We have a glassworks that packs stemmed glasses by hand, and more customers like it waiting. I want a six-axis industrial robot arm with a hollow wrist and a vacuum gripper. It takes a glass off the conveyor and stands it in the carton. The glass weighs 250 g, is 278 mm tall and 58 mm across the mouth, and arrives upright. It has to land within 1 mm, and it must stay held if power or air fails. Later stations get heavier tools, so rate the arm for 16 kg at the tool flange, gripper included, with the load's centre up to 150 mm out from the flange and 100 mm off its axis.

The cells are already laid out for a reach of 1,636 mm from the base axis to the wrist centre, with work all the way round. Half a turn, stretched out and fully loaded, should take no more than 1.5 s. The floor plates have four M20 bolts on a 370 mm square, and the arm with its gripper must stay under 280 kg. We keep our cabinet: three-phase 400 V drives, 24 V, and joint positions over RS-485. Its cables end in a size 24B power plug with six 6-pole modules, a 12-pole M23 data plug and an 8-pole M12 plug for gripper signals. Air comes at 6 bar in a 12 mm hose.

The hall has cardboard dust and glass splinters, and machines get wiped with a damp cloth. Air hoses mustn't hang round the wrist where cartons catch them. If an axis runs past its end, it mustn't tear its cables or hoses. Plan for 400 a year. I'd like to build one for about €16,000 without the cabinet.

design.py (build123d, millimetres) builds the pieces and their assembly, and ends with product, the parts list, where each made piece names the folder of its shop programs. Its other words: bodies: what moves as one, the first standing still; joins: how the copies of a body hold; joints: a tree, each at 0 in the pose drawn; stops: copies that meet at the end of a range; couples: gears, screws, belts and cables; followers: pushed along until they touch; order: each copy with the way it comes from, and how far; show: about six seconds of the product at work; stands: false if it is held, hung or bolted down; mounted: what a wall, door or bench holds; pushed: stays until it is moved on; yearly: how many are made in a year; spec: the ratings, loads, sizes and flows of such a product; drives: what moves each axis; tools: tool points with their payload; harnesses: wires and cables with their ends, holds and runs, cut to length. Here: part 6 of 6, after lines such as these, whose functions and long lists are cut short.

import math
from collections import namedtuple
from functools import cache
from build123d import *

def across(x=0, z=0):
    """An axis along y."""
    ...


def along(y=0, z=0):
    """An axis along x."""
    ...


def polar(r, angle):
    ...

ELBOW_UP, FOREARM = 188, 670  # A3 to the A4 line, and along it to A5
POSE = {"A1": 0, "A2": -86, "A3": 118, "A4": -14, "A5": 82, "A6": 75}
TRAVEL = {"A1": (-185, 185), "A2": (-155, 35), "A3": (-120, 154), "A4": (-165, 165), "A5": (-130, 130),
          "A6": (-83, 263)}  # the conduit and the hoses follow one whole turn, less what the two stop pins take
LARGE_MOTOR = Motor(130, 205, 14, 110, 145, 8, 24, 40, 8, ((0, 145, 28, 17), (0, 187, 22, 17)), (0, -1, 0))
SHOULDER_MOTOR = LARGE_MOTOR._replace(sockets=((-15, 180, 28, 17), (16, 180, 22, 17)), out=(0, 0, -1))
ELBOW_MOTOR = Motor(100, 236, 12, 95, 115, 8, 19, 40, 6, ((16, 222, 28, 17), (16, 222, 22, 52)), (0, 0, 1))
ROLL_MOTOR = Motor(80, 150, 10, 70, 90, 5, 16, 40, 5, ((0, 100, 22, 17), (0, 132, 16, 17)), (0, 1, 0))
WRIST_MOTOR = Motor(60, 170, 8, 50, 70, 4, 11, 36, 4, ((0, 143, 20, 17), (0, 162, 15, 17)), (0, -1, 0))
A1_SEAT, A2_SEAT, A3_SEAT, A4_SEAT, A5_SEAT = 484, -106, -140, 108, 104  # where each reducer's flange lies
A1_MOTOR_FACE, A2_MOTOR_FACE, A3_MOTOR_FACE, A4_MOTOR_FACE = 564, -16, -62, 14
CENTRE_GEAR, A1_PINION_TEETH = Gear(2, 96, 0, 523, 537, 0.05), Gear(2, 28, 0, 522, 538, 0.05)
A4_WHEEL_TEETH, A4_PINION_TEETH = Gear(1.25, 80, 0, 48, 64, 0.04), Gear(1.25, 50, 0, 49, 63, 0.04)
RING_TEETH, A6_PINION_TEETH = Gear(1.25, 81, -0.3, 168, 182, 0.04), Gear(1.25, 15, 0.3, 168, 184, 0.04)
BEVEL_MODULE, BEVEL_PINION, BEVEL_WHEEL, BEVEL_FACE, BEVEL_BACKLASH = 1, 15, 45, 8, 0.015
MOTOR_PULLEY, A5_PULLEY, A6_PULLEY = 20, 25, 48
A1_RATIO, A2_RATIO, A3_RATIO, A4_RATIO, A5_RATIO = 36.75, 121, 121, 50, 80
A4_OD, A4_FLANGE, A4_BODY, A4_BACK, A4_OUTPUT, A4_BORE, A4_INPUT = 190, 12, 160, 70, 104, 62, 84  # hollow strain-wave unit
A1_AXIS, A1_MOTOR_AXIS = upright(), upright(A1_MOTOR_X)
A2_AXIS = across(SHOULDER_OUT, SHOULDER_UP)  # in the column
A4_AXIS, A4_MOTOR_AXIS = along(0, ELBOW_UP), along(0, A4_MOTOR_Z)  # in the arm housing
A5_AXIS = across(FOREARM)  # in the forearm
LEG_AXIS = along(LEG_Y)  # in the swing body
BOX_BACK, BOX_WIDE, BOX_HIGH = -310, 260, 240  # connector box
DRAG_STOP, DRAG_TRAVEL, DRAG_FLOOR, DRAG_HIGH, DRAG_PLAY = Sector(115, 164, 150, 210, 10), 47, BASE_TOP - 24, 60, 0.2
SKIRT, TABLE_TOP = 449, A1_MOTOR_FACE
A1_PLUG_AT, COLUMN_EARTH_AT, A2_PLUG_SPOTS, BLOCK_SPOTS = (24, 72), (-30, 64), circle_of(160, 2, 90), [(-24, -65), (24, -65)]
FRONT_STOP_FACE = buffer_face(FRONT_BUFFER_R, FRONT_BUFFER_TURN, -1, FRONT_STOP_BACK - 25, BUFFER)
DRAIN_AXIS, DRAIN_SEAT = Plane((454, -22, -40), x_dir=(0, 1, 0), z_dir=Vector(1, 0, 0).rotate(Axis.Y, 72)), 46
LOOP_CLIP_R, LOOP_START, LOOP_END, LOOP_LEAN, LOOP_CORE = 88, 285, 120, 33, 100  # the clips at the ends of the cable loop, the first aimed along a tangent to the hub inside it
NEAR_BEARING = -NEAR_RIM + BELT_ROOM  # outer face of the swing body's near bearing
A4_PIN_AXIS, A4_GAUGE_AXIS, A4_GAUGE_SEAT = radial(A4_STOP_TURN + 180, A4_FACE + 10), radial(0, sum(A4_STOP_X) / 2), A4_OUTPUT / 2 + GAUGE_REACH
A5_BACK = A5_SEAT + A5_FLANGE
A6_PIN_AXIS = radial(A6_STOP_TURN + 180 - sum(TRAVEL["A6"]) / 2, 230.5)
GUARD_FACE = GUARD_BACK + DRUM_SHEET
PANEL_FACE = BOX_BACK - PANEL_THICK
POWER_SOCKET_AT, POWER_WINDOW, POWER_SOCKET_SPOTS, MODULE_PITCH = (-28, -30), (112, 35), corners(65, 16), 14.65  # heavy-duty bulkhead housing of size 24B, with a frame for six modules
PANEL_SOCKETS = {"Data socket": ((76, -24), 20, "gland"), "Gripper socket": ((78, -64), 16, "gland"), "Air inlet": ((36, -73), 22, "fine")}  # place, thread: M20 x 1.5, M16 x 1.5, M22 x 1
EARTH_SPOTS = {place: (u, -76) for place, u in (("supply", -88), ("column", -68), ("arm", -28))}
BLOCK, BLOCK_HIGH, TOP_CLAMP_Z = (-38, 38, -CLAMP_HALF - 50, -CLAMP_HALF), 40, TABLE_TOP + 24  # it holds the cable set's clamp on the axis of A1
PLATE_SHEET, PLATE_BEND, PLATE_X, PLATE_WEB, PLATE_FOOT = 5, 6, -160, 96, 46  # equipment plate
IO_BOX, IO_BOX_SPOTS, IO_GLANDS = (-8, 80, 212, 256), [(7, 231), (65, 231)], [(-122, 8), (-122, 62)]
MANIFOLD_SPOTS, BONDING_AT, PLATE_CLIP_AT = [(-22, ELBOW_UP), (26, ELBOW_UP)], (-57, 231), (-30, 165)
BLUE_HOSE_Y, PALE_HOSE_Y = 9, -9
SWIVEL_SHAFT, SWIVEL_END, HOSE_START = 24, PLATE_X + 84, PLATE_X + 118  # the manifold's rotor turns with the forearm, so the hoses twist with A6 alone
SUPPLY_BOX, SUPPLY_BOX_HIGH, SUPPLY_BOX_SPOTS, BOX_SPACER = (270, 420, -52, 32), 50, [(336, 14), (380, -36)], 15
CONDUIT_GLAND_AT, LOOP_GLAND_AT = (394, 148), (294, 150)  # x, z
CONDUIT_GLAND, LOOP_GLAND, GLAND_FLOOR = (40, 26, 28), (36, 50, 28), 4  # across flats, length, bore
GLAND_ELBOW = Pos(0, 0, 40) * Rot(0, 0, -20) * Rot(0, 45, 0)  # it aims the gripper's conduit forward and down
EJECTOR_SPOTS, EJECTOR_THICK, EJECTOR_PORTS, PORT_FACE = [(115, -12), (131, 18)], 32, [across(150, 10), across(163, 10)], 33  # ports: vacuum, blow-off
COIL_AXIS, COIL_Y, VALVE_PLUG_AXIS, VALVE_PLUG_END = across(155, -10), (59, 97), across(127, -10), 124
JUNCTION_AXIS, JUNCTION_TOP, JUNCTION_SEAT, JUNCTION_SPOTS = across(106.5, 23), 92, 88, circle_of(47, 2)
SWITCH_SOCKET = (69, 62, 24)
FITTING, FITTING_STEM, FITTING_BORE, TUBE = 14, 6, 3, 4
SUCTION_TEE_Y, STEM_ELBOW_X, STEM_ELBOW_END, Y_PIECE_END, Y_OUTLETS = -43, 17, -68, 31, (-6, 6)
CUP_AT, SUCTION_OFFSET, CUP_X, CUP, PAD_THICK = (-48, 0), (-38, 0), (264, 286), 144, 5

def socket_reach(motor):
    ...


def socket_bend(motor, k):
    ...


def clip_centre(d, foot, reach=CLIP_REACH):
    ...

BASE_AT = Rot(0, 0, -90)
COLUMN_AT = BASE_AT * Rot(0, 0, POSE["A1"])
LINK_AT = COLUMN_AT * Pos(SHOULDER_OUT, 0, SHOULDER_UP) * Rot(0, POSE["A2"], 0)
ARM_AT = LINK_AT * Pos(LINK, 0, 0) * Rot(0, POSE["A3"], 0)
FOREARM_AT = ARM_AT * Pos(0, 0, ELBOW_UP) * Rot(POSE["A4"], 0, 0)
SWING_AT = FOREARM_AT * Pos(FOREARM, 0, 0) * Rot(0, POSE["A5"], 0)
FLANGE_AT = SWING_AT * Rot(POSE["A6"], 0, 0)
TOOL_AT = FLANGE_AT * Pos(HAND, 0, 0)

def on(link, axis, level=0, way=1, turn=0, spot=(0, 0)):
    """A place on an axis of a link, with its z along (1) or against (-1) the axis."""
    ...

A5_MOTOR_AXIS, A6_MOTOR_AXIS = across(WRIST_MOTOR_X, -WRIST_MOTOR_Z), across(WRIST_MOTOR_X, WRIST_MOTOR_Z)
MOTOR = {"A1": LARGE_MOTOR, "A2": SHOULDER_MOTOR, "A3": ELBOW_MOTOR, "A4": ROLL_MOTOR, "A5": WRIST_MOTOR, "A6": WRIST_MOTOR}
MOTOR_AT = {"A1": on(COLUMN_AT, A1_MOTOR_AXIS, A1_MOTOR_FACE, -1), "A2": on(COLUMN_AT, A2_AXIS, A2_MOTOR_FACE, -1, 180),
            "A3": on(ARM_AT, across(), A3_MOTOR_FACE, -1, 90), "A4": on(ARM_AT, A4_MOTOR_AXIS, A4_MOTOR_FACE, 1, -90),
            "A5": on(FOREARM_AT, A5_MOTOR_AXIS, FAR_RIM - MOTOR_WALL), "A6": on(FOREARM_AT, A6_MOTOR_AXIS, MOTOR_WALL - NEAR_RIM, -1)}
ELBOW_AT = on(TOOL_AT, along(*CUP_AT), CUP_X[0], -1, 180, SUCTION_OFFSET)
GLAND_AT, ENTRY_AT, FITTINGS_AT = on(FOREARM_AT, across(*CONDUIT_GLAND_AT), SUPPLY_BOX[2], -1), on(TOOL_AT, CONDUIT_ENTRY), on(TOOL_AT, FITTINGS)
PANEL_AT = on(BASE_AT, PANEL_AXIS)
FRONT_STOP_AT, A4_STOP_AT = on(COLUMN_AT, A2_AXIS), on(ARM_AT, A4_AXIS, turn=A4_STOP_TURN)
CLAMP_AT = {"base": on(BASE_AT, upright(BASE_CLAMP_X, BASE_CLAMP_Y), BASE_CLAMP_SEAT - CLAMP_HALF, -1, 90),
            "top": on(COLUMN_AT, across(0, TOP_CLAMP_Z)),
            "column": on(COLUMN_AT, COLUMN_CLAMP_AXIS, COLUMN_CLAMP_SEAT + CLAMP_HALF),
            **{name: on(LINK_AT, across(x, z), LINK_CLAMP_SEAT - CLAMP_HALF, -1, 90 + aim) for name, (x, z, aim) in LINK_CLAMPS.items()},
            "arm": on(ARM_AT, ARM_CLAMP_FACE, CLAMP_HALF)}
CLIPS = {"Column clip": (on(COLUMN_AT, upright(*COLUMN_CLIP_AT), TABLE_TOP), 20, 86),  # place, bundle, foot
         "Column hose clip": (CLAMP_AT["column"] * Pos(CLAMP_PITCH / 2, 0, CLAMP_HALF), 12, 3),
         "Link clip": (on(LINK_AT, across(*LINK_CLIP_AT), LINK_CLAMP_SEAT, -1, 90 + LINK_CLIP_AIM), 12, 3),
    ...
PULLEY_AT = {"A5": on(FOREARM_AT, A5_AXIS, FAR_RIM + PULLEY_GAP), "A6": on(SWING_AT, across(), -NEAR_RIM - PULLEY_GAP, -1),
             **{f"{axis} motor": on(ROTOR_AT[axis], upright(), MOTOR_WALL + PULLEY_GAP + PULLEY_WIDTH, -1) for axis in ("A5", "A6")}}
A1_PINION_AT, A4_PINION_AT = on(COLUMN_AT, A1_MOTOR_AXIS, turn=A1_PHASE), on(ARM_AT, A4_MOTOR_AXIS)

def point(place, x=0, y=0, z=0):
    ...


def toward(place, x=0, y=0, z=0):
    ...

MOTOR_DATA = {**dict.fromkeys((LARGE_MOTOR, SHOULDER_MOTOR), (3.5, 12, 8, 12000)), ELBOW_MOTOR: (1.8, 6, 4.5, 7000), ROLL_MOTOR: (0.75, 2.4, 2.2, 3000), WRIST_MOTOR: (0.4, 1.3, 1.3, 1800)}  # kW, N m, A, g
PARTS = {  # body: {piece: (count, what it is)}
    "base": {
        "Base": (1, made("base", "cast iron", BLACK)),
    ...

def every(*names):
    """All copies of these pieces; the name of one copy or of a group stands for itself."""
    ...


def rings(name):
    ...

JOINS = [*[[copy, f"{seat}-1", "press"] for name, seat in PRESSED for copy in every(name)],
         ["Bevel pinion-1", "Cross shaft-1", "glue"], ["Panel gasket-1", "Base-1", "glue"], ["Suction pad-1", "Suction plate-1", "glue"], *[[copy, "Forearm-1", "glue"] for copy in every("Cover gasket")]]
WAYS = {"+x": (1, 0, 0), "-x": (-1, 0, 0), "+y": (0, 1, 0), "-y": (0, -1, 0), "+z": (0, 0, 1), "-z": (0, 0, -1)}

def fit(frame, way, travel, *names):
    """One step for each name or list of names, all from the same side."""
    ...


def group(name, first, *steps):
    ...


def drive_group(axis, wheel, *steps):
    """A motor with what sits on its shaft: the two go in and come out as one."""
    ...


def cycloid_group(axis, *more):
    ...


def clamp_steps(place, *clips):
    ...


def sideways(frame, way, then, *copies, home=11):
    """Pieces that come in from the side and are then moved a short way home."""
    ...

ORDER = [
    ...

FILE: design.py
    *[drive_group(axis, "input gear", *fit(MOTOR_AT[axis], "+z", 50, f"{axis} sealing ring", f"{axis} input screw")) for axis in ("A2", "A3")],
    *fit(COLUMN_AT, "+z", 250, "@A1 drive", "A1 motor screw"), *fit(COLUMN_AT, "+y", 40, "A2 gauge cartridge", "Neck cap"),
    *fit(COLUMN_AT, "+z", 70, "A1 oil plug", "A1 gauge cartridge", "Lifting eye", "Column earth washer", "Column earth screw", "Hood O-ring", "Cable hood", "Hood screw", "Cable grommet", "Clamp block", "Block screw"),
    *fit(COLUMN_AT, "-x", 30, "A1 level plug"),
    group("front stop", "A2 front stop", *fit(on(FRONT_STOP_AT, FRONT_STOP_FACE), "+z", 30, "Front stop buffer"), *fit(COLUMN_AT, "+y", 30, "Front stop dowel")),
    cycloid_group("A2"), *fit(COLUMN_AT, "-y", 110, "@A2 reducer", "A2 case screw", "@front stop", "Front stop screw"),
    *fit(COLUMN_AT, "+y", 250, "A2 input seal", "A2 oil plug", "@A2 drive", "A2 motor screw"),
    group("link arm", "Link arm", *fit(LINK_AT, "+y", 30, "Core plug", "Hub O-ring"), *fit(LINK_AT, "-y", 90, "Oil drain plug"), *fit(LINK_AT, "-z", 30, ["Buffer-1", "Buffer-2"]), *fit(LINK_AT, "+z", 30, ["Buffer-3", "Buffer-4"])),
    *fit(LINK_AT, "-y", 150, "@link arm", every("Carrier dowel")[:3], "A2 carrier washer", "A2 carrier screw"),
    cycloid_group("A3"),
    group("A4 reducer", ["A4 reducer case", "A4 wave generator", "A4 flexspline"], *fit(ARM_AT, "-x", 40, "A4 wheel", "A4 wheel screw")),
    drive_group("A4", "pinion", *fit(A4_PINION_AT, "+y", 30, "A4 set screw")),
    group("arm housing", "Arm housing", *fit(ARM_AT, "-y", 110, "@A3 reducer", "A3 case screw"), *fit(ARM_AT, "+y", 260, "A3 input seal", "A3 oil plug", "A3 gauge cartridge", "Core hole cap", "@A3 drive", "A3 motor screw"),
          *fit(ARM_AT, "+x", 90, "@A4 reducer", "A4 case screw", "A4 stop", "A4 stop screw"), *fit(A4_STOP_AT, "+x", 40, "A4 gauge cartridge"),
          *fit(ARM_AT, "-x", 180, "A4 grease plug", "@A4 drive", "A4 motor screw")),
    *fit(ARM_AT, "+y", 80, "@arm housing"), *fit(ARM_AT, "-y", 110, every("Carrier dowel")[3:], "A3 carrier washer", "A3 carrier screw"),
    group("forearm", "Forearm", *fit(FOREARM_AT, "-x", 50, "Loop end clip", "Loop end clip screw"), *fit(on(FOREARM_AT, DRAIN_AXIS), "+z", 30, "Drain cap"),
          *fit(FOREARM_AT, "+x", 30, "Lug screw")),
    group("hub", "A4 hub", *fit(FOREARM_AT, "-x", 40, "Seal sleeve"), *fit(on(on(FOREARM_AT, along()), A4_PIN_AXIS), "+z", 30, "A4 stop pin")),
    *fit(FOREARM_AT, "+x", 160, "@hub", "Guard spacer", "Loop guard", "Guard screw", "Loop start clip", "Loop start clip screw", "@forearm"), *fit(FOREARM_AT, "+x", 650, "A4 hub screw"), *fit(ARM_AT, "-x", 40, "Hose tube seal"),
    group("hose guide", "Hose funnel", *fit(FOREARM_AT, "-x", 30, "Hose tube"), *fit(FOREARM_AT, "+z", 30, "Funnel set screw")),
    *fit(FOREARM_AT, "+x", 760, "@hose guide"), *fit(FOREARM_AT, "+z", 90, "Hub set screw"),
    *[drive_group(axis, "motor pulley", *fit(PULLEY_AT[f"{axis} motor"], "+y", 40, f"{axis} motor set screw")) for axis in ("A5", "A6")],
    *fit(FOREARM_AT, "-y", 280, "@A5 drive"), *fit(FOREARM_AT, "+y", 50, "A5 motor washer", "A5 motor screw"),
    *fit(FOREARM_AT, "+y", 280, "@A6 drive"), *fit(FOREARM_AT, "-y", 50, "A6 motor washer", "A6 motor screw"),
    group("leg shaft", "Leg sleeve", *fit(SWING_AT, "+x", 170, "Needle bearing", "Pinion shaft", "Leg shim"),
          *fit(SWING_AT, "-x", 40, rings("Rear leg bearing"), "Leg circlip"),  # a flat mandrel presses on both rings at once
          {"put": every("Bevel wheel key"), "path": [[length * v for v in toward(SWING_AT, *WAYS[way])] for way, length in (("+y", 3), ("-x", 30))]},
          *fit(SWING_AT, "-x", 40, "Bevel wheel", "Bevel wheel washer", "Bevel wheel screw")),
    group("nose cap", "Nose cap", *fit(SWING_AT, "+x", 30, "Flange seal", "Nose stop pin"), *fit(SWING_AT, "-x", 30, rings("Front flange bearing"))),
    group("flange", "Flange", *fit(on(on(FLANGE_AT, along()), A6_PIN_AXIS), "+z", 30, "A6 stop pin"), *fit(SWING_AT, "-x", 100, "@nose cap", "Ring gear", rings("Rear flange bearing"), "Flange liner")),
    group("swing body", "Swing body", *fit(SWING_AT, "-x", 250, "@leg shaft", "Hub plug", "A6 grease plug-2"), *fit(SWING_AT, "+x", 100, "Flange shim", "@flange", "Nose cap screw"),
          *fit(SWING_AT, "-z", 30, "Leg set screw"), *fit(SWING_AT, "-y", 20, "A6 grease plug-1"), *fit(SWING_AT, "+y", 20, "A6 grease plug-3"), *fit(SWING_AT, "+z", 20, "A5 grease plug")),
    *fit(FOREARM_AT, "+x", 180, "@swing body"),
    group("bevel pinion", "Bevel pinion", *fit(SWING_AT, "-y", 20, rings("Bevel pinion bearing"))),
    group("cross shaft", "Cross shaft", *fit(SWING_AT, "+y", 30, "@bevel pinion"), *fit(SWING_AT, "+x", 30, "Bevel pinion pin"), *fit(SWING_AT, "-y", 40, rings("Cross shaft bearing"))),
    group("trunnion", "Trunnion", *fit(SWING_AT, "+y", 60, rings("Trunnion bearing"), "Bevel shim-1", "@cross shaft"), *fit(SWING_AT, "-y", 30, "Cross shaft seal"), *fit(SWING_AT, "+x", 40, "A6 key")),
    *fit(FOREARM_AT, "-y", 60, "A5 stop pin", "Bevel shim-2", "@trunnion", "Trunnion screw", "A6 pulley"), *fit(PULLEY_AT["A6"], "+y", 60, "A6 set screw"),
    group("A5 input", "A5 cover", *fit(FOREARM_AT, "-y", 30, rings("A5 shaft bearing"), "A5 cover circlip"), *fit(FOREARM_AT, "+y", 80, "A5 shaft seal", "A5 shaft"),
          *fit(FOREARM_AT, "+x", 60, "A5 key", "Wave generator key"), *fit(FOREARM_AT, "-y", 60, "A5 wave generator", "A5 shaft circlip", rings("A5 tail bearing"))),
    *fit(FOREARM_AT, "+y", 90, ["A5 reducer case", "A5 flexspline"], "A5 output screw", "@A5 input", "A5 case screw", "A5 pulley", "A5 gauge cartridge"), *fit(PULLEY_AT["A5"], "+y", 60, "A5 set screw"),
    {"put": every("A5 belt", "A6 belt"), "in_place": "wound"},  # with its motor slid right forward, each endless belt goes slack over the flanges; it is then tensioned
    group("manifold", ["Air manifold", "Manifold rotor"]),
    *fit(ARM_AT, "-x", 220, "Equipment plate", "Equipment plate screw"), sideways(FOREARM_AT, "-y", "+z", "@manifold"), *fit(ARM_AT, "+z", 140, "Terminal box"), *fit(ARM_AT, "-x", 30, "Equipment screw"),
    *fit(ARM_AT, "-x", 30, "Arm earth washer", "Arm earth screw"), *fit(ARM_AT, "+y", 40, "Plate clip", "Plate clip screw"), sideways(ARM_AT, "-y", "+z", "Plate nut-1"), sideways(ARM_AT, "+x", "+z", "Plate nut-2"),
    *fit(ARM_AT, "-z", 120, "Lower drum", "Drum pole screw-2"),
    group("panel", "Connector panel", *fit(BASE_AT, "-x", 40, "Power socket", "Power socket screw", *PANEL_SOCKETS),
          *fit(BASE_AT, "+x", 40, "Earth washer", "Earth screw", "Board standoff", "Resolver board", "Board screw")),
    *clamp_steps("base"), *clamp_steps("top"), *clamp_steps("column", "Column hose clip"), *fit(COLUMN_AT, "+z", 110, "Column clip", "Column clip screw"),
    *fit(LINK_AT, "-y", 80, "Link clip", "Link clip screw"), *clamp_steps("lower"), *clamp_steps("upper"),
    group("arm clamp", "Arm clamp half-1", *fit(CLAMP_AT["arm"], "+z", 80, "Arm clamp half-2", "Arm clamp screw-2")),  # closed round the conduit first, as the drum stands over its upper screw
    sideways(CLAMP_AT["arm"], "+z", "-y", "@arm clamp", home=14),
    *fit(CLAMP_AT["arm"], "+z", 80, "Arm clip", "Arm clamp screw-1"),
    *fit(BASE_AT, "-x", 60, "Panel gasket", "@panel", "Panel screw"), *fit(BASE_AT, "-z", 30, "Base floor", "Base floor screw"),
    *fit(FOREARM_AT, "-y", 60, ["Cover standoff-1", "Cover standoff-2"], "Cover gasket-1", "Belt cover-1", "Cover washer-1", "Cover screw-1"),
    *fit(FOREARM_AT, "+y", 60, ["Cover standoff-3", "Cover standoff-4"], "Cover gasket-2", "Belt cover-2", ["Cover washer-2", "Cover washer-3"], ["Cover screw-2", "Cover screw-3"]),
    *fit(ARM_AT, "+z", 120, "Upper drum", "Drum pole screw-1", "Drum screw"),
    sideways(ARM_AT, "-z", "-y", "Drum nut-1", "Drum nut-3"), sideways(ARM_AT, "-z", "+y", "Drum nut-2", "Drum nut-4"), *fit(ARM_AT, "+x", 30, "Pad screw"),
    group("supply", "Supply bracket", *fit(FOREARM_AT, "+z", 30, "Supply box spacer", "Supply box"), *fit(FOREARM_AT, "-z", 40, "Supply box screw")),
    *fit(FOREARM_AT, "+z", 110, "@supply", "Bracket screw"), *fit(FOREARM_AT, "-y", 100, "Bracket cover screw", "Conduit gland", "Loop gland"),
    group("suction plate", "Suction plate", *fit(TOOL_AT, "+x", 20, "Suction pad"), *fit(TOOL_AT, "-x", 20, "Port O-ring", "Suction lid", "Lid screw", "Suction elbow")),
    group("gripper frame", "Gripper plate", *fit(TOOL_AT, "-z", 20, "Gripper rib"), *fit(TOOL_AT, "+z", 30, "Rib screw"), *fit(TOOL_AT, "-x", 40, "Gripper adapter", "Adapter screw")),
    *fit(TOOL_AT, "+x", 40, "Tool dowel", "@gripper frame", "Tool screw"),
    group("fittings", "Suction tee", *fit(FITTINGS_AT, "+y", 20, "Sensing tee", "Y-piece"), *fit(FITTINGS_AT, "+x", 20, "Stem elbow"), *fit(FITTINGS_AT, "-x", 20, "Blanking plug", "Vacuum switch")),
    group("ejector", "Ejector", *fit(TOOL_AT, "+y", 50, "Valve coil", "Coil nut"), *fit(TOOL_AT, "+z", 20, "Silencer")),
    *fit(TOOL_AT, "+z", 60, "@fittings", "Switch screw", "Tee screw"), *fit(TOOL_AT, "+y", 70, "Junction box", "Junction screw"), *fit(TOOL_AT, "-z", 60, "@ejector", "Ejector screw"),
    *fit(TOOL_AT, "+x", 90, "Gripper foot", "Foot screw", "Stem", "@suction plate", "Stem screw", "Glass"),
]

# ---------------------------------------------------------------- wiring


def resolver_nets(axis):
    return ["EXC_P", "EXC_N", f"SIN{axis}_P", f"SIN{axis}_N", f"COS{axis}_P", f"COS{axis}_N", f"TEMP{axis}", "GND", "SCREEN"]


# The cabinet (400 V three-phase, six drives, two-channel stop circuit that cuts them) is left out; its cables end at the connector panel.
# Power socket: for each motor U, V, W and earth from its drive (400 V; A1 and A2 8 A, A3 4.5 A, A4 2.2 A, A5 and A6 1.3 A), and 24 V 0.8 A for its brake.
# Data socket: 24 V 0.4 A and RS-485 to the resolver board, which makes 5 V and 3.3 V and reads each motor's resolver and winding sensor by a cable of its own.
# Gripper socket: 24 V 0.5 A, the two valves' outputs and the vacuum switch's input, over terminal box, supply box and junction box. Air inlet: 6 bar.
# VALVE stops the suction and BLOW frees the glass; with neither, or without air, the glass stays held.
# Each motor cable's screen lies on its plug's shell and on its module's earth contact; each resolver cable's goes to the panel through the board's screws.
POWER_CABLES = {**dict.fromkeys((LARGE_MOTOR, SHOULDER_MOTOR), ("6x1.5 screened robot cable", 10, "M23", "M17")), ELBOW_MOTOR: ("6x0.75 screened robot cable", 8.1, "M23", "M17"),
                ROLL_MOTOR: ("6x0.34 screened robot cable", 6.5, "M17", "M12 12"), WRIST_MOTOR: ("6x0.34 screened robot cable", 6.5, "M12 power", "M12 12")}  # kind, diameter, plugs
POWER_CORES = {"U": "black", "V": "brown", "W": "grey", "PE": "green-yellow", "BRAKE+": "red", "BRAKE-": "blue"}
MODULE_PINS = [(u, v) for v in (9, 0, -9) for u in (-3.6, 3.6)]
RESOLVER_COLOURS = ["white", "brown", "green", "yellow", "grey", "pink", "blue", "red", "screen"]
GRIPPER_CABLE = ("5x0.34 screened robot cable", 6.1)
GRIPPER_CORES = [["G24V", "1", "1", "brown", 0.5], ["VALVE", "2", "2", "white", 0.1], ["G0V", "3", "3", "blue", 0.5], ["VACUUM", "4", "4", "black", 0.1], ["BLOW", "5", "5", "grey", 0.1]]


def end(piece, by, frame, at, out, row=None, **more):
    return {"on": f"{piece}-1", "by": by, "at": point(frame, *at), "out": toward(frame, *WAYS.get(out, out)), **({"row": toward(frame, *WAYS[row])} if row else {}), **more}


def motor_end(axis, k):
    motor = MOTOR[axis]
    return end(f"{axis} motor case", POWER_CABLES[motor][2 + k], MOTOR_AT[axis], socket_bend(motor, k) + Vector(motor.out) * socket_reach(motor), motor.out, keyed=f"coded and labelled {axis}")


def in_clamp(name, place):
    return {"by": f"{name} half-2", "at": point(CLAMP_AT[place]), "along": toward(CLAMP_AT[place], y=1)}


def in_clip(name):
    place, *sizes = CLIPS[name]
    return {"by": f"{name}-1", "at": point(place, *clip_centre(*sizes)), "along": toward(place, y=1)}


def breakout(frame, at, way):
    return {"at": point(frame, *at), "along": toward(frame, *WAYS[way])}


def by_way(frame, *points):
    return [point(frame, *p) for p in points]


def single(name, first, second, length, points, kind, d, cores=None, cover=None):
    """One cable or hose between two ends."""
    return {"name": name, "ends": {"a": first, "b": second}, "runs": [{"via": ["a", length, *points, "b"], **({"cover": cover} if cover else {})}],
            "cables": [{"kind": kind, "d": d, "from": "a", "to": "b", **({"cores": cores} if cores else {})}]}


def motor_cables(axis):
    kind, d, *_ = POWER_CABLES[MOTOR[axis]]
    amps = [MOTOR_DATA[MOTOR[axis]][2]] * 3 + [0, 0.8, 0.8]
    return [{"kind": kind, "d": d, "from": f"{axis} feed", "to": f"{axis} power",
             "cores": [[net if net == "PE" else f"{axis} {net}", str(k + 1), str(k + 1), colour, amps[k]] for k, (net, colour) in enumerate(POWER_CORES.items())]},
            {"kind": "8x0.14 screened robot cable", "d": 5.4, "from": f"{axis} input", "to": f"{axis} resolver",
             "cores": [[net, str(k + 1), str(k + 1), RESOLVER_COLOURS[k], 0.05] for k, net in enumerate(resolver_nets(axis[1]))]}]


def behind_panel(name, by, **more):
    return end(name, by, PANEL_AT, (*PANEL_SOCKETS[name][0], PANEL_FACE + 10), "+z", **more)


def module_end(k):
    module = PANEL_AT * Pos(POWER_SOCKET_AT[0] + MODULE_PITCH * (k - 2.5), POWER_SOCKET_AT[1], PANEL_FACE + 12)
    return end("Power socket", "spring", module, (0, 0, 0), "+z", "+y", pins={str(pin + 1): point(module, *spot) for pin, spot in enumerate(MODULE_PINS)})


BASE_LOOP = [(-25, -75, 226), (105, -55, 176), (115, 40, 121), (40, 105, 91), (-40, 75, 121), (-25, 18, 290), (0, 0, 380)]  # one slack turn, which winds and unwinds with A1
ELBOW_BOW = [(469, -344, -80), (523, -397, -150), (575, -423, -234), (630, -379, -305), (661, -283, -309), (667, -198, -253)]
CABLE_LOOP = [(GUARD_FACE + 11 + 2 * k, *polar(78, LOOP_END + 180 + 45 * k)) for k in range(1, 20)]  # two and a half turns round the A4 hub
CABLE_SET = {
    "name": "Cable set", "after": "Arm clamp screw-1",  # it is laid into the open clamps, which are then closed one by one
    "ends": {**{f"{axis} feed": module_end(k) for k, axis in enumerate(MOTOR)},
             **{f"{axis} input": {"board": "Resolver board-1", "ref": f"J{axis[1]}", "keyed": f"labelled {axis}"} for axis in MOTOR},
             **{f"{axis} {use}": motor_end(axis, k) for axis in MOTOR for k, use in enumerate(("power", "resolver"))},
             "signals in": behind_panel("Gripper socket", "solder", row="+x", pitch=2.5), "air in": behind_panel("Air inlet", "fitting"),
             "signals out": end("Terminal box", "mould", ARM_AT, (*IO_GLANDS[0], IO_BOX[3] + 26), "+z"),
             **{f"{place} earth in": {**end("Earth screw", "ring M5", PANEL_AT, (*EARTH_SPOTS[place], BOX_BACK), "+x", "+z"), "on": f"Earth screw-{k}"} for k, place in ((2, "column"), (3, "arm"))},
             "column earth": end("Column earth screw", "ring M6", COLUMN_AT, (*COLUMN_EARTH_AT, TABLE_TOP), "+y", "+z"),
             "arm earth": end("Arm earth screw", "ring M6", ARM_AT, (PLATE_X - PLATE_SHEET, *BONDING_AT), "-z", "-x"),
             "air out": end("Air manifold", "fitting", ARM_AT, (PLATE_X + 13, 54, ELBOW_UP - 26), "-z")},
    "holds": {**{place: in_clamp(f"{place.capitalize()} clamp", place) for place in CLAMP_AT}, **{name: in_clip(name) for name in CLIPS},
              "fork": breakout(COLUMN_AT, (0, 0, TOP_CLAMP_Z + 20), "+z"), "elbow": breakout(ARM_AT, (124, -30, 56), "+y")},
    "runs": [
        *[[f"{axis} feed", 310, "base"] for axis in MOTOR], *[[f"{axis} input", 275 + 8 * k, "base"] for k, axis in enumerate(MOTOR)], ["signals in", 355, "base"], ["air in", 350, "base"],
        ["column earth in", 350, "base"], ["arm earth in", 355, "base"], ["Column clip", 184, *by_way(COLUMN_AT, (-8, 142, 632), (-28, 125, 575)), "column earth"],
        ["Plate clip", 330, *by_way(ARM_AT, (-130, 100, 146), (-174, 55, 150), (-172, -20, 160), (-168, -54, 190)), "arm earth"],
        {"via": ["base", 990, *by_way(BASE_AT, *BASE_LOOP), "top"], "cover": "braid"},
        ["top", 20, "fork"],
        ["fork", 133, *by_way(COLUMN_AT, (1, 15, 645), (4, 52, 661)), "Column clip"],
        ["Column clip", 400, *by_way(COLUMN_AT, (16, 180, 648), (7, 226, 659), (-18, 242, 687), (-43, 226, 715), (-52, 180, 726)), "A1 power"],
        ["Column clip", 255, *by_way(COLUMN_AT, (0, 160, 675), (-30, 150, 738)), "A1 resolver"],
        ["Column clip", 445, *by_way(COLUMN_AT, (16, 200, 655), (30, 290, 655), (100, 345, 658), (165, 310, 660)), "A2 power"],
        ["Column clip", 385, *by_way(COLUMN_AT, (26, 190, 668), (48, 265, 680), (110, 305, 690), (168, 280, 690)), "A2 resolver"],
        {"via": ["fork", 285, *by_way(COLUMN_AT, (-4, -18, 650), (-24, -58, 655), (-44, -98, 608), (-34, -132, 555)), "column"], "cover": "sleeve"},
        {"via": ["column", 690, *by_way(COLUMN_AT, (75, -243, 540), (182, -288, 548), (280, -305, 625), (305, -312, 770)), "lower"], "cover": "conduit 30"},
        {"via": ["lower", 69.5, "upper"], "cover": "conduit 30"},
        {"via": ["upper", 750, *by_way(LINK_AT, *ELBOW_BOW), "arm"], "cover": "conduit 30"},
        ["arm", 90, "elbow"],
        ["elbow", 335, *by_way(ARM_AT, (122, 24, 32), (100, 20, -25), (65, -25, -60), (30, -15, -78), (16, 30, -70)), "A3 power"],
        ["elbow", 405, *by_way(ARM_AT, (118, 14, 28), (100, 0, -40), (70, -35, -110), (35, -15, -140), (16, 40, -108)), "A3 resolver"],
        ["elbow", 335, *by_way(ARM_AT, (132, 70, 62), (104, 126, 95), (40, 114, 140)), "Plate clip"],
        ["Plate clip", 190, *by_way(ARM_AT, (-80, 125, 125), (-88, 125, 70)), "A4 power"],
        ["Plate clip", 205, *by_way(ARM_AT, (-95, 118, 128), (-116, 112, 70)), "A4 resolver"],
        {"via": ["Plate clip", 425, *by_way(ARM_AT, (-100, 125, 180), (-122, 145, 290), (-122, 105, 348), (-122, 40, 340)), "signals out"], "cover": "grey sleeve"},
        {"via": ["arm", 150, *by_way(ARM_AT, (124, -70, 82), (140, -40, 86)), "Loop start clip"], "cover": "grey braid"},
        {"via": ["Loop start clip", 1140, *by_way(FOREARM_AT, *CABLE_LOOP), "Loop end clip"], "cover": "grey braid"},
        *[["Loop end clip", 214 - 4 * k, *by_way(FOREARM_AT, (208, -64, 35), (238, -66 - 8 * k, 14), (300, -48 - 17 * k, 25)), f"A5 {use}"] for k, use in enumerate(("power", "resolver"))],
        *[["Loop end clip", 345 + 25 * k, *by_way(FOREARM_AT, (208, -60, 35), (238, -64, 4 + 3 * k), (290, -48, -14), (335, -28, -36), (356, 18 + 8 * k, -56 - 6 * k)), f"A6 {use}"] for k, use in enumerate(("power", "resolver"))],
        ["fork", 320, *by_way(COLUMN_AT, (10, -8, 665), (12, -50, 685), (4, -92, 630)), "Column hose clip"],
        ["Column hose clip", 825, *by_way(COLUMN_AT, (100, -206, 554), (200, -245, 505), (315, -262, 525), (372, -275, 640), (355, -295, 780)), "Link clip"],
        ["Link clip", 690, *by_way(LINK_AT, *[(x - 52, y + 32, z - 4) for x, y, z in ELBOW_BOW]), "Arm clip"],
        ["Arm clip", 670, *by_way(ARM_AT, (150, 0, 24), (140, 100, 45), (80, 170, 75), (-60, 178, 88), (-135, 135, 95), (-147, 70, 112)), "air out"],
    ],
    "cables": [*[cable for axis in MOTOR for cable in motor_cables(axis)],
               {"kind": GRIPPER_CABLE[0], "d": GRIPPER_CABLE[1], "from": "signals in", "to": "signals out", "cores": GRIPPER_CORES},
               {"kind": "black PU hose 12x8", "d": 12, "from": "air in", "to": "air out"}],
    "wires": [["PE", f"{place} earth in.1", f"{place} earth.1", "2.5 mm2 flex green-yellow"] for place in ("column", "arm")],
}
PANEL_LEADS = [
    {"name": "Data lead", "after": "Board screw-1", "ends": {"a": behind_panel("Data socket", "solder", row="+x", pitch=3), "b": {"board": "Resolver board-1", "ref": "J7"}},
     "runs": [{"via": ["a", 180, *by_way(PANEL_AT, (55, -22, BOX_BACK + 40), (88, 20, BOX_BACK + 50), (72, 60, BOX_BACK + 48)), "b"], "cover": "twisted"}],
     "wires": [[net, f"a.{k + 1}", f"b.{k + 1}", f"AWG24 {colour}", 0.4] for k, (net, colour) in enumerate((("+24V", "red"), ("GND", "black"), ("DATA_A", "white"), ("DATA_B", "green")))]},
    {"name": "Earth lead", "after": "Earth screw-1",
     "ends": {"a": end("Power socket", "screw", PANEL_AT, (POWER_SOCKET_AT[0] - 51, POWER_SOCKET_AT[1], PANEL_FACE + 12), "+z"),
              "b": end("Earth screw", "ring M5", PANEL_AT, (*EARTH_SPOTS["supply"], BOX_BACK), "+y", "+z")},
     "runs": [["a", 100, *by_way(PANEL_AT, (-84, -20, BOX_BACK + 40), (-92, -20, BOX_BACK + 16)), "b"]], "wires": [["PE", "a.1", "b.1", "2.5 mm2 green-yellow"]]},
]


def through_wrist(y, inward=0):
    """The way of a hose through the hollow forearm, swing body and flange."""
    return [*by_way(FOREARM_AT * Pos(0, y, 0), (0, 0, 0), (250, 0, 0), (480, 0, 0), (600, 0, -6 - inward)), *by_way(SWING_AT, (60, y, -inward), (150, y / 2, y))]


GRIPPER_LINES = [
    {"name": "Supply and exhaust hoses", "after": "Manifold rotor-1",  # pushed into the rotor on the bench, and threaded through the arm as the manifold goes on
     "ends": {"a": end("Manifold rotor", "fitting", FOREARM_AT, (HOSE_START, BLUE_HOSE_Y, 0), "+x", "+z", pitch=11), "b": end("Ejector", "fitting", TOOL_AT, (88, BLUE_HOSE_Y, 0), "-x", "+z", pitch=11, after="Ejector screw-1")},
     "runs": [{"via": ["a", 1052, *through_wrist(BLUE_HOSE_Y), "b"], "cover": "blue sleeve"}],
     "cables": [{"kind": "blue PU hose 10x7", "d": 10, "from": "a", "to": "b"}] * 2},
    single("Blow-off hose", end("Manifold rotor", "fitting", FOREARM_AT, (HOSE_START, PALE_HOSE_Y, 0), "+x"), end("Ejector", "fitting", TOOL_AT, (88, PALE_HOSE_Y, 0), "-x"), 1042,
           through_wrist(PALE_HOSE_Y, 16), "white PU hose 8x6", 8),
    single("Forearm cable", end("Terminal box", "mould", ARM_AT, (*IO_GLANDS[1], IO_BOX[3] + 26), "+z"),
           end("Loop gland", "mould", FOREARM_AT, (LOOP_GLAND_AT[0], SUPPLY_BOX[2] - GLAND_FLOOR, LOOP_GLAND_AT[1]), "-y"), 1060,
           by_way(ARM_AT, (-90, 50, 400), (40, -30, 480), (170, -140, 450), (270, -150, 390)), *GRIPPER_CABLE, GRIPPER_CORES, "conduit 16"),
    single("Gripper cable", end("Conduit gland", "mould", GLAND_AT * GLAND_ELBOW, (0, 0, GLAND_FLOOR), "+z"), end("Junction box", "mould", ENTRY_AT, (0, 0, GLAND_FLOOR), "+z"), 1000,
           by_way(FOREARM_AT, (463, -170, 124), (553, -264, 89), (652, -333, 28), (748, -352, -63), (815, -304, -168), (836, -204, -255), (815, -83, -310)), *GRIPPER_CABLE, GRIPPER_CORES, "conduit 19"),
    single("Valve lead", end("Junction box", "mould", TOOL_AT, (91, JUNCTION_TOP, 23), "+y"), end("Valve coil", "mould", on(TOOL_AT, VALVE_PLUG_AXIS), (0, 0, VALVE_PLUG_END), "+z"), 100,
           by_way(TOOL_AT, (91, 125, 16), (108, 146, 2)), "3x0.25 grey cable", 4, [["VALVE", "1", "1", "white", 0.1], ["G0V", "2", "2", "blue", 0.2], ["BLOW", "3", "3", "grey", 0.1]]),
    single("Switch lead", end("Junction box", "M8", TOOL_AT, SWITCH_SOCKET, "+y"), end("Vacuum switch", "lead", TOOL_AT, (74, 4, 42), "-x"), 170,
           by_way(TOOL_AT, (54, 112, 24), (36, 85, 25), (36, 50, 32), (46, 16, 41)), "3x0.25 cable", 4, [["G24V", "1", "1", "brown", 0.1], ["G0V", "2", "2", "blue", 0.1], ["VACUUM", "3", "3", "black", 0.1]]),
    single("Vacuum tube", end("Ejector", "fitting", on(TOOL_AT, EJECTOR_PORTS[0]), (0, 0, PORT_FACE), "+z"), end("Y-piece", "fitting", FITTINGS_AT, (Y_OUTLETS[1], Y_PIECE_END, 0), "+y"), 168,
           by_way(TOOL_AT, (151, 56, 14), (164, 84, 26), (196, 88, 42), (215, 58, 48)), "white PU hose 4x2.5", TUBE),
    single("Blow-off tube", end("Ejector", "fitting", on(TOOL_AT, EJECTOR_PORTS[1]), (0, 0, PORT_FACE), "+z"), end("Y-piece", "fitting", FITTINGS_AT, (Y_OUTLETS[0], Y_PIECE_END, 0), "+y"), 132,
           by_way(TOOL_AT, (163, 56, 14), (172, 77, 28), (193, 76, 43), (205, 52, 48)), "white PU hose 4x2.5", TUBE),
    single("Suction tube", end("Stem elbow", "fitting", FITTINGS_AT, (STEM_ELBOW_X, STEM_ELBOW_END, 0), "-y"), end("Suction elbow", "fitting", ELBOW_AT, (0, 18, 10), "+y"), 84,
           by_way(TOOL_AT, (215, -89, 48), (242, -92, 43)), "white PU hose 4x2.5", TUBE),
]
HARNESSES = [CABLE_SET, *PANEL_LEADS, *GRIPPER_LINES]

# ---------------------------------------------------------------- motion

# The ranges are the controller's. Each axis has a hard stop just beyond each end, and a place where it is mastered
# axis: (link before, link after, frame, direction, rated N m, peak N m, degrees a second)
AXES = {"A1": ("base", "column", COLUMN_AT * Pos(0, 0, A1_SEAT), "+z", 980, 2450, 200), "A2": ("column", "link", LINK_AT * Pos(0, A2_SEAT, 0), "+y", 1225, 3060, 200),
        "A3": ("link", "arm", ARM_AT * Pos(0, A3_SEAT, 0), "+y", 600, 1500, 195), "A4": ("arm", "forearm", FOREARM_AT * Pos(A4_SEAT, 0, 0), "+x", 135, 400, 370),
        "A5": ("forearm", "swing", SWING_AT, "+y", 82, 178, 310), "A6": ("swing", "flange", TOOL_AT, "+x", 25, 50, 610)}
SHAFTS = {"A1 centre gear": ("column", on(COLUMN_AT, A1_AXIS, CENTRE_GEAR.end)), "A1 rotor": ("column", on(COLUMN_AT, A1_MOTOR_AXIS, A1_MOTOR_FACE)),
          "A2 rotor": ("column", on(COLUMN_AT, A2_AXIS, A2_MOTOR_FACE)), "A3 rotor": ("arm", on(ARM_AT, across(), A3_MOTOR_FACE)),
          "A4 input": ("arm", on(ARM_AT, A4_AXIS, A4_BACK)), "A4 rotor": ("arm", on(ARM_AT, A4_MOTOR_AXIS, A4_MOTOR_FACE)),
          "A5 input": ("forearm", on(FOREARM_AT, A5_AXIS, A5_BACK)), "A5 rotor": ("forearm", on(FOREARM_AT, A5_MOTOR_AXIS)),
          "A6 pinion shaft": ("swing", on(SWING_AT, LEG_AXIS, 30)), "A6 cross shaft": ("swing", on(SWING_AT, across(), NEAR_BEARING)), "A6 rotor": ("forearm", on(FOREARM_AT, A6_MOTOR_AXIS))}


def couple(follows, drive, ratio, wheel, driver, **how):
    return {"follows": follows, "drive": drive, "ratio": ratio, "between": [f"{wheel}-1", f"{driver}-1"], **how}


def move(seconds, *angles):
    return {"move": {axis: angle - POSE[axis] for axis, angle in zip(POSE, angles)}, "seconds": seconds}


product = {
    "name": "Six-axis hollow-wrist industrial robot with a vacuum gripper",
    "yearly": 400,
    "pieces": {name: entry for parts in PARTS.values() for name, (_, entry) in parts.items()},
    "bodies": {body: every(*parts) for body, parts in PARTS.items()},
    "joins": JOINS,

    "joints": [*[{"name": axis, "type": "hinge", "on": before, "moves": after, "at": point(frame), "axis": toward(frame, *WAYS[way]), "range": [end - POSE[axis] for end in TRAVEL[axis]]}
                 for axis, (before, after, frame, way, *_) in AXES.items()],
               *[{"name": name, "type": "hinge", "on": link, "moves": name, "at": point(frame), "axis": toward(frame, z=1)} for name, (link, frame) in SHAFTS.items()],
               {"name": "drag stop", "type": "hinge", "on": "base", "moves": "drag stop", "at": point(BASE_AT, z=DRAG_FLOOR), "axis": toward(BASE_AT, z=1), "range": [-DRAG_TRAVEL, DRAG_TRAVEL]}],
    "stops": [{"joint": "drag stop", "at": way * DRAG_TRAVEL, "between": ["Drag stop-1", "Base-1"]} for way in (-1, 1)],
    "followers": [{"joint": "drag stop", "between": [copy, "Column-1"], "pushed": True} for copy in every("Drag buffer")],
    "couples": [
        couple("A1 centre gear", "A1", -A1_RATIO, "A1 centre gear", "A1 crankshaft", unit=True),
        couple("A1 rotor", "A1 centre gear", -CENTRE_GEAR.teeth / A1_PINION_TEETH.teeth, "A1 pinion", "A1 centre gear"),
        couple("A2 rotor", "A2", A2_RATIO, "A2 input gear", "A2 crankshaft", unit=True),
        couple("A3 rotor", "A3", -A3_RATIO, "A3 input gear", "A3 crankshaft", unit=True),
        couple("A4 input", "A4", -A4_RATIO, "A4 wave generator", "A4 flexspline", unit=True),
        couple("A4 rotor", "A4 input", -A4_WHEEL_TEETH.teeth / A4_PINION_TEETH.teeth, "A4 pinion", "A4 wheel"),
        couple("A5 input", "A5", -A5_RATIO, "A5 wave generator", "A5 flexspline", unit=True),
        couple("A5 rotor", "A5 input", A5_PULLEY / MOTOR_PULLEY, "A5 motor pulley", "A5 pulley", belt="A5 belt-1"),
        couple("A6 pinion shaft", "A6", -RING_TEETH.teeth / A6_PINION_TEETH.teeth, "Pinion shaft", "Ring gear"),
        couple("A6 cross shaft", "A6 pinion shaft", BEVEL_WHEEL / BEVEL_PINION, "Bevel pinion", "Bevel wheel"),
        couple("A6 rotor", "A6 cross shaft", A6_PULLEY / MOTOR_PULLEY, "A6 motor pulley", "A6 pulley", belt="A6 belt-1"),
    ],
    "drives": [{"joint": axis, "by": [f"{axis} motor stator-1", f"{axis} motor rotor-1"], "rated": rated, "peak": peak, "speed": speed, "brake": True, **({"with": "A5"} if axis == "A6" else {})}
               for axis, (*_, rated, peak, speed) in AXES.items()],
    "tools": [{"on": "Flange-1", "at": point(TOOL_AT), "payload_kg": 16}],
    "harnesses": HARNESSES,
    "order": ORDER,
    "show": [move(1, 0, -70, 95, 0, 65, 30), move(0.6, 0, -62, 103, 0, 49, 30), move(0.7, 0, -85, 85, 0, 90, 30), move(1.3, 120, -55, 60, 0, 85, 120),
             move(0.6, 120, -48, 66, 0, 72, 120), move(1.6, -70, -100, 100, 60, 50, 150), move(1.2, *POSE.values())],
    "stands": False,
    "mounted": ["Base-1"],
    "spec": {"grams": 251000,  # 245 kg for the robot, and an estimated 6 kg for the gripper with its boxes
             "flows": [{"of": "air", "bar": 0.8, "in": point(ELBOW_AT, z=CUP_X[0] - CUP_X[1] - 2), "out": point(ELBOW_AT, 0, 16, 10), "bore": 2}]},  # suction, from the pad to its tube
}
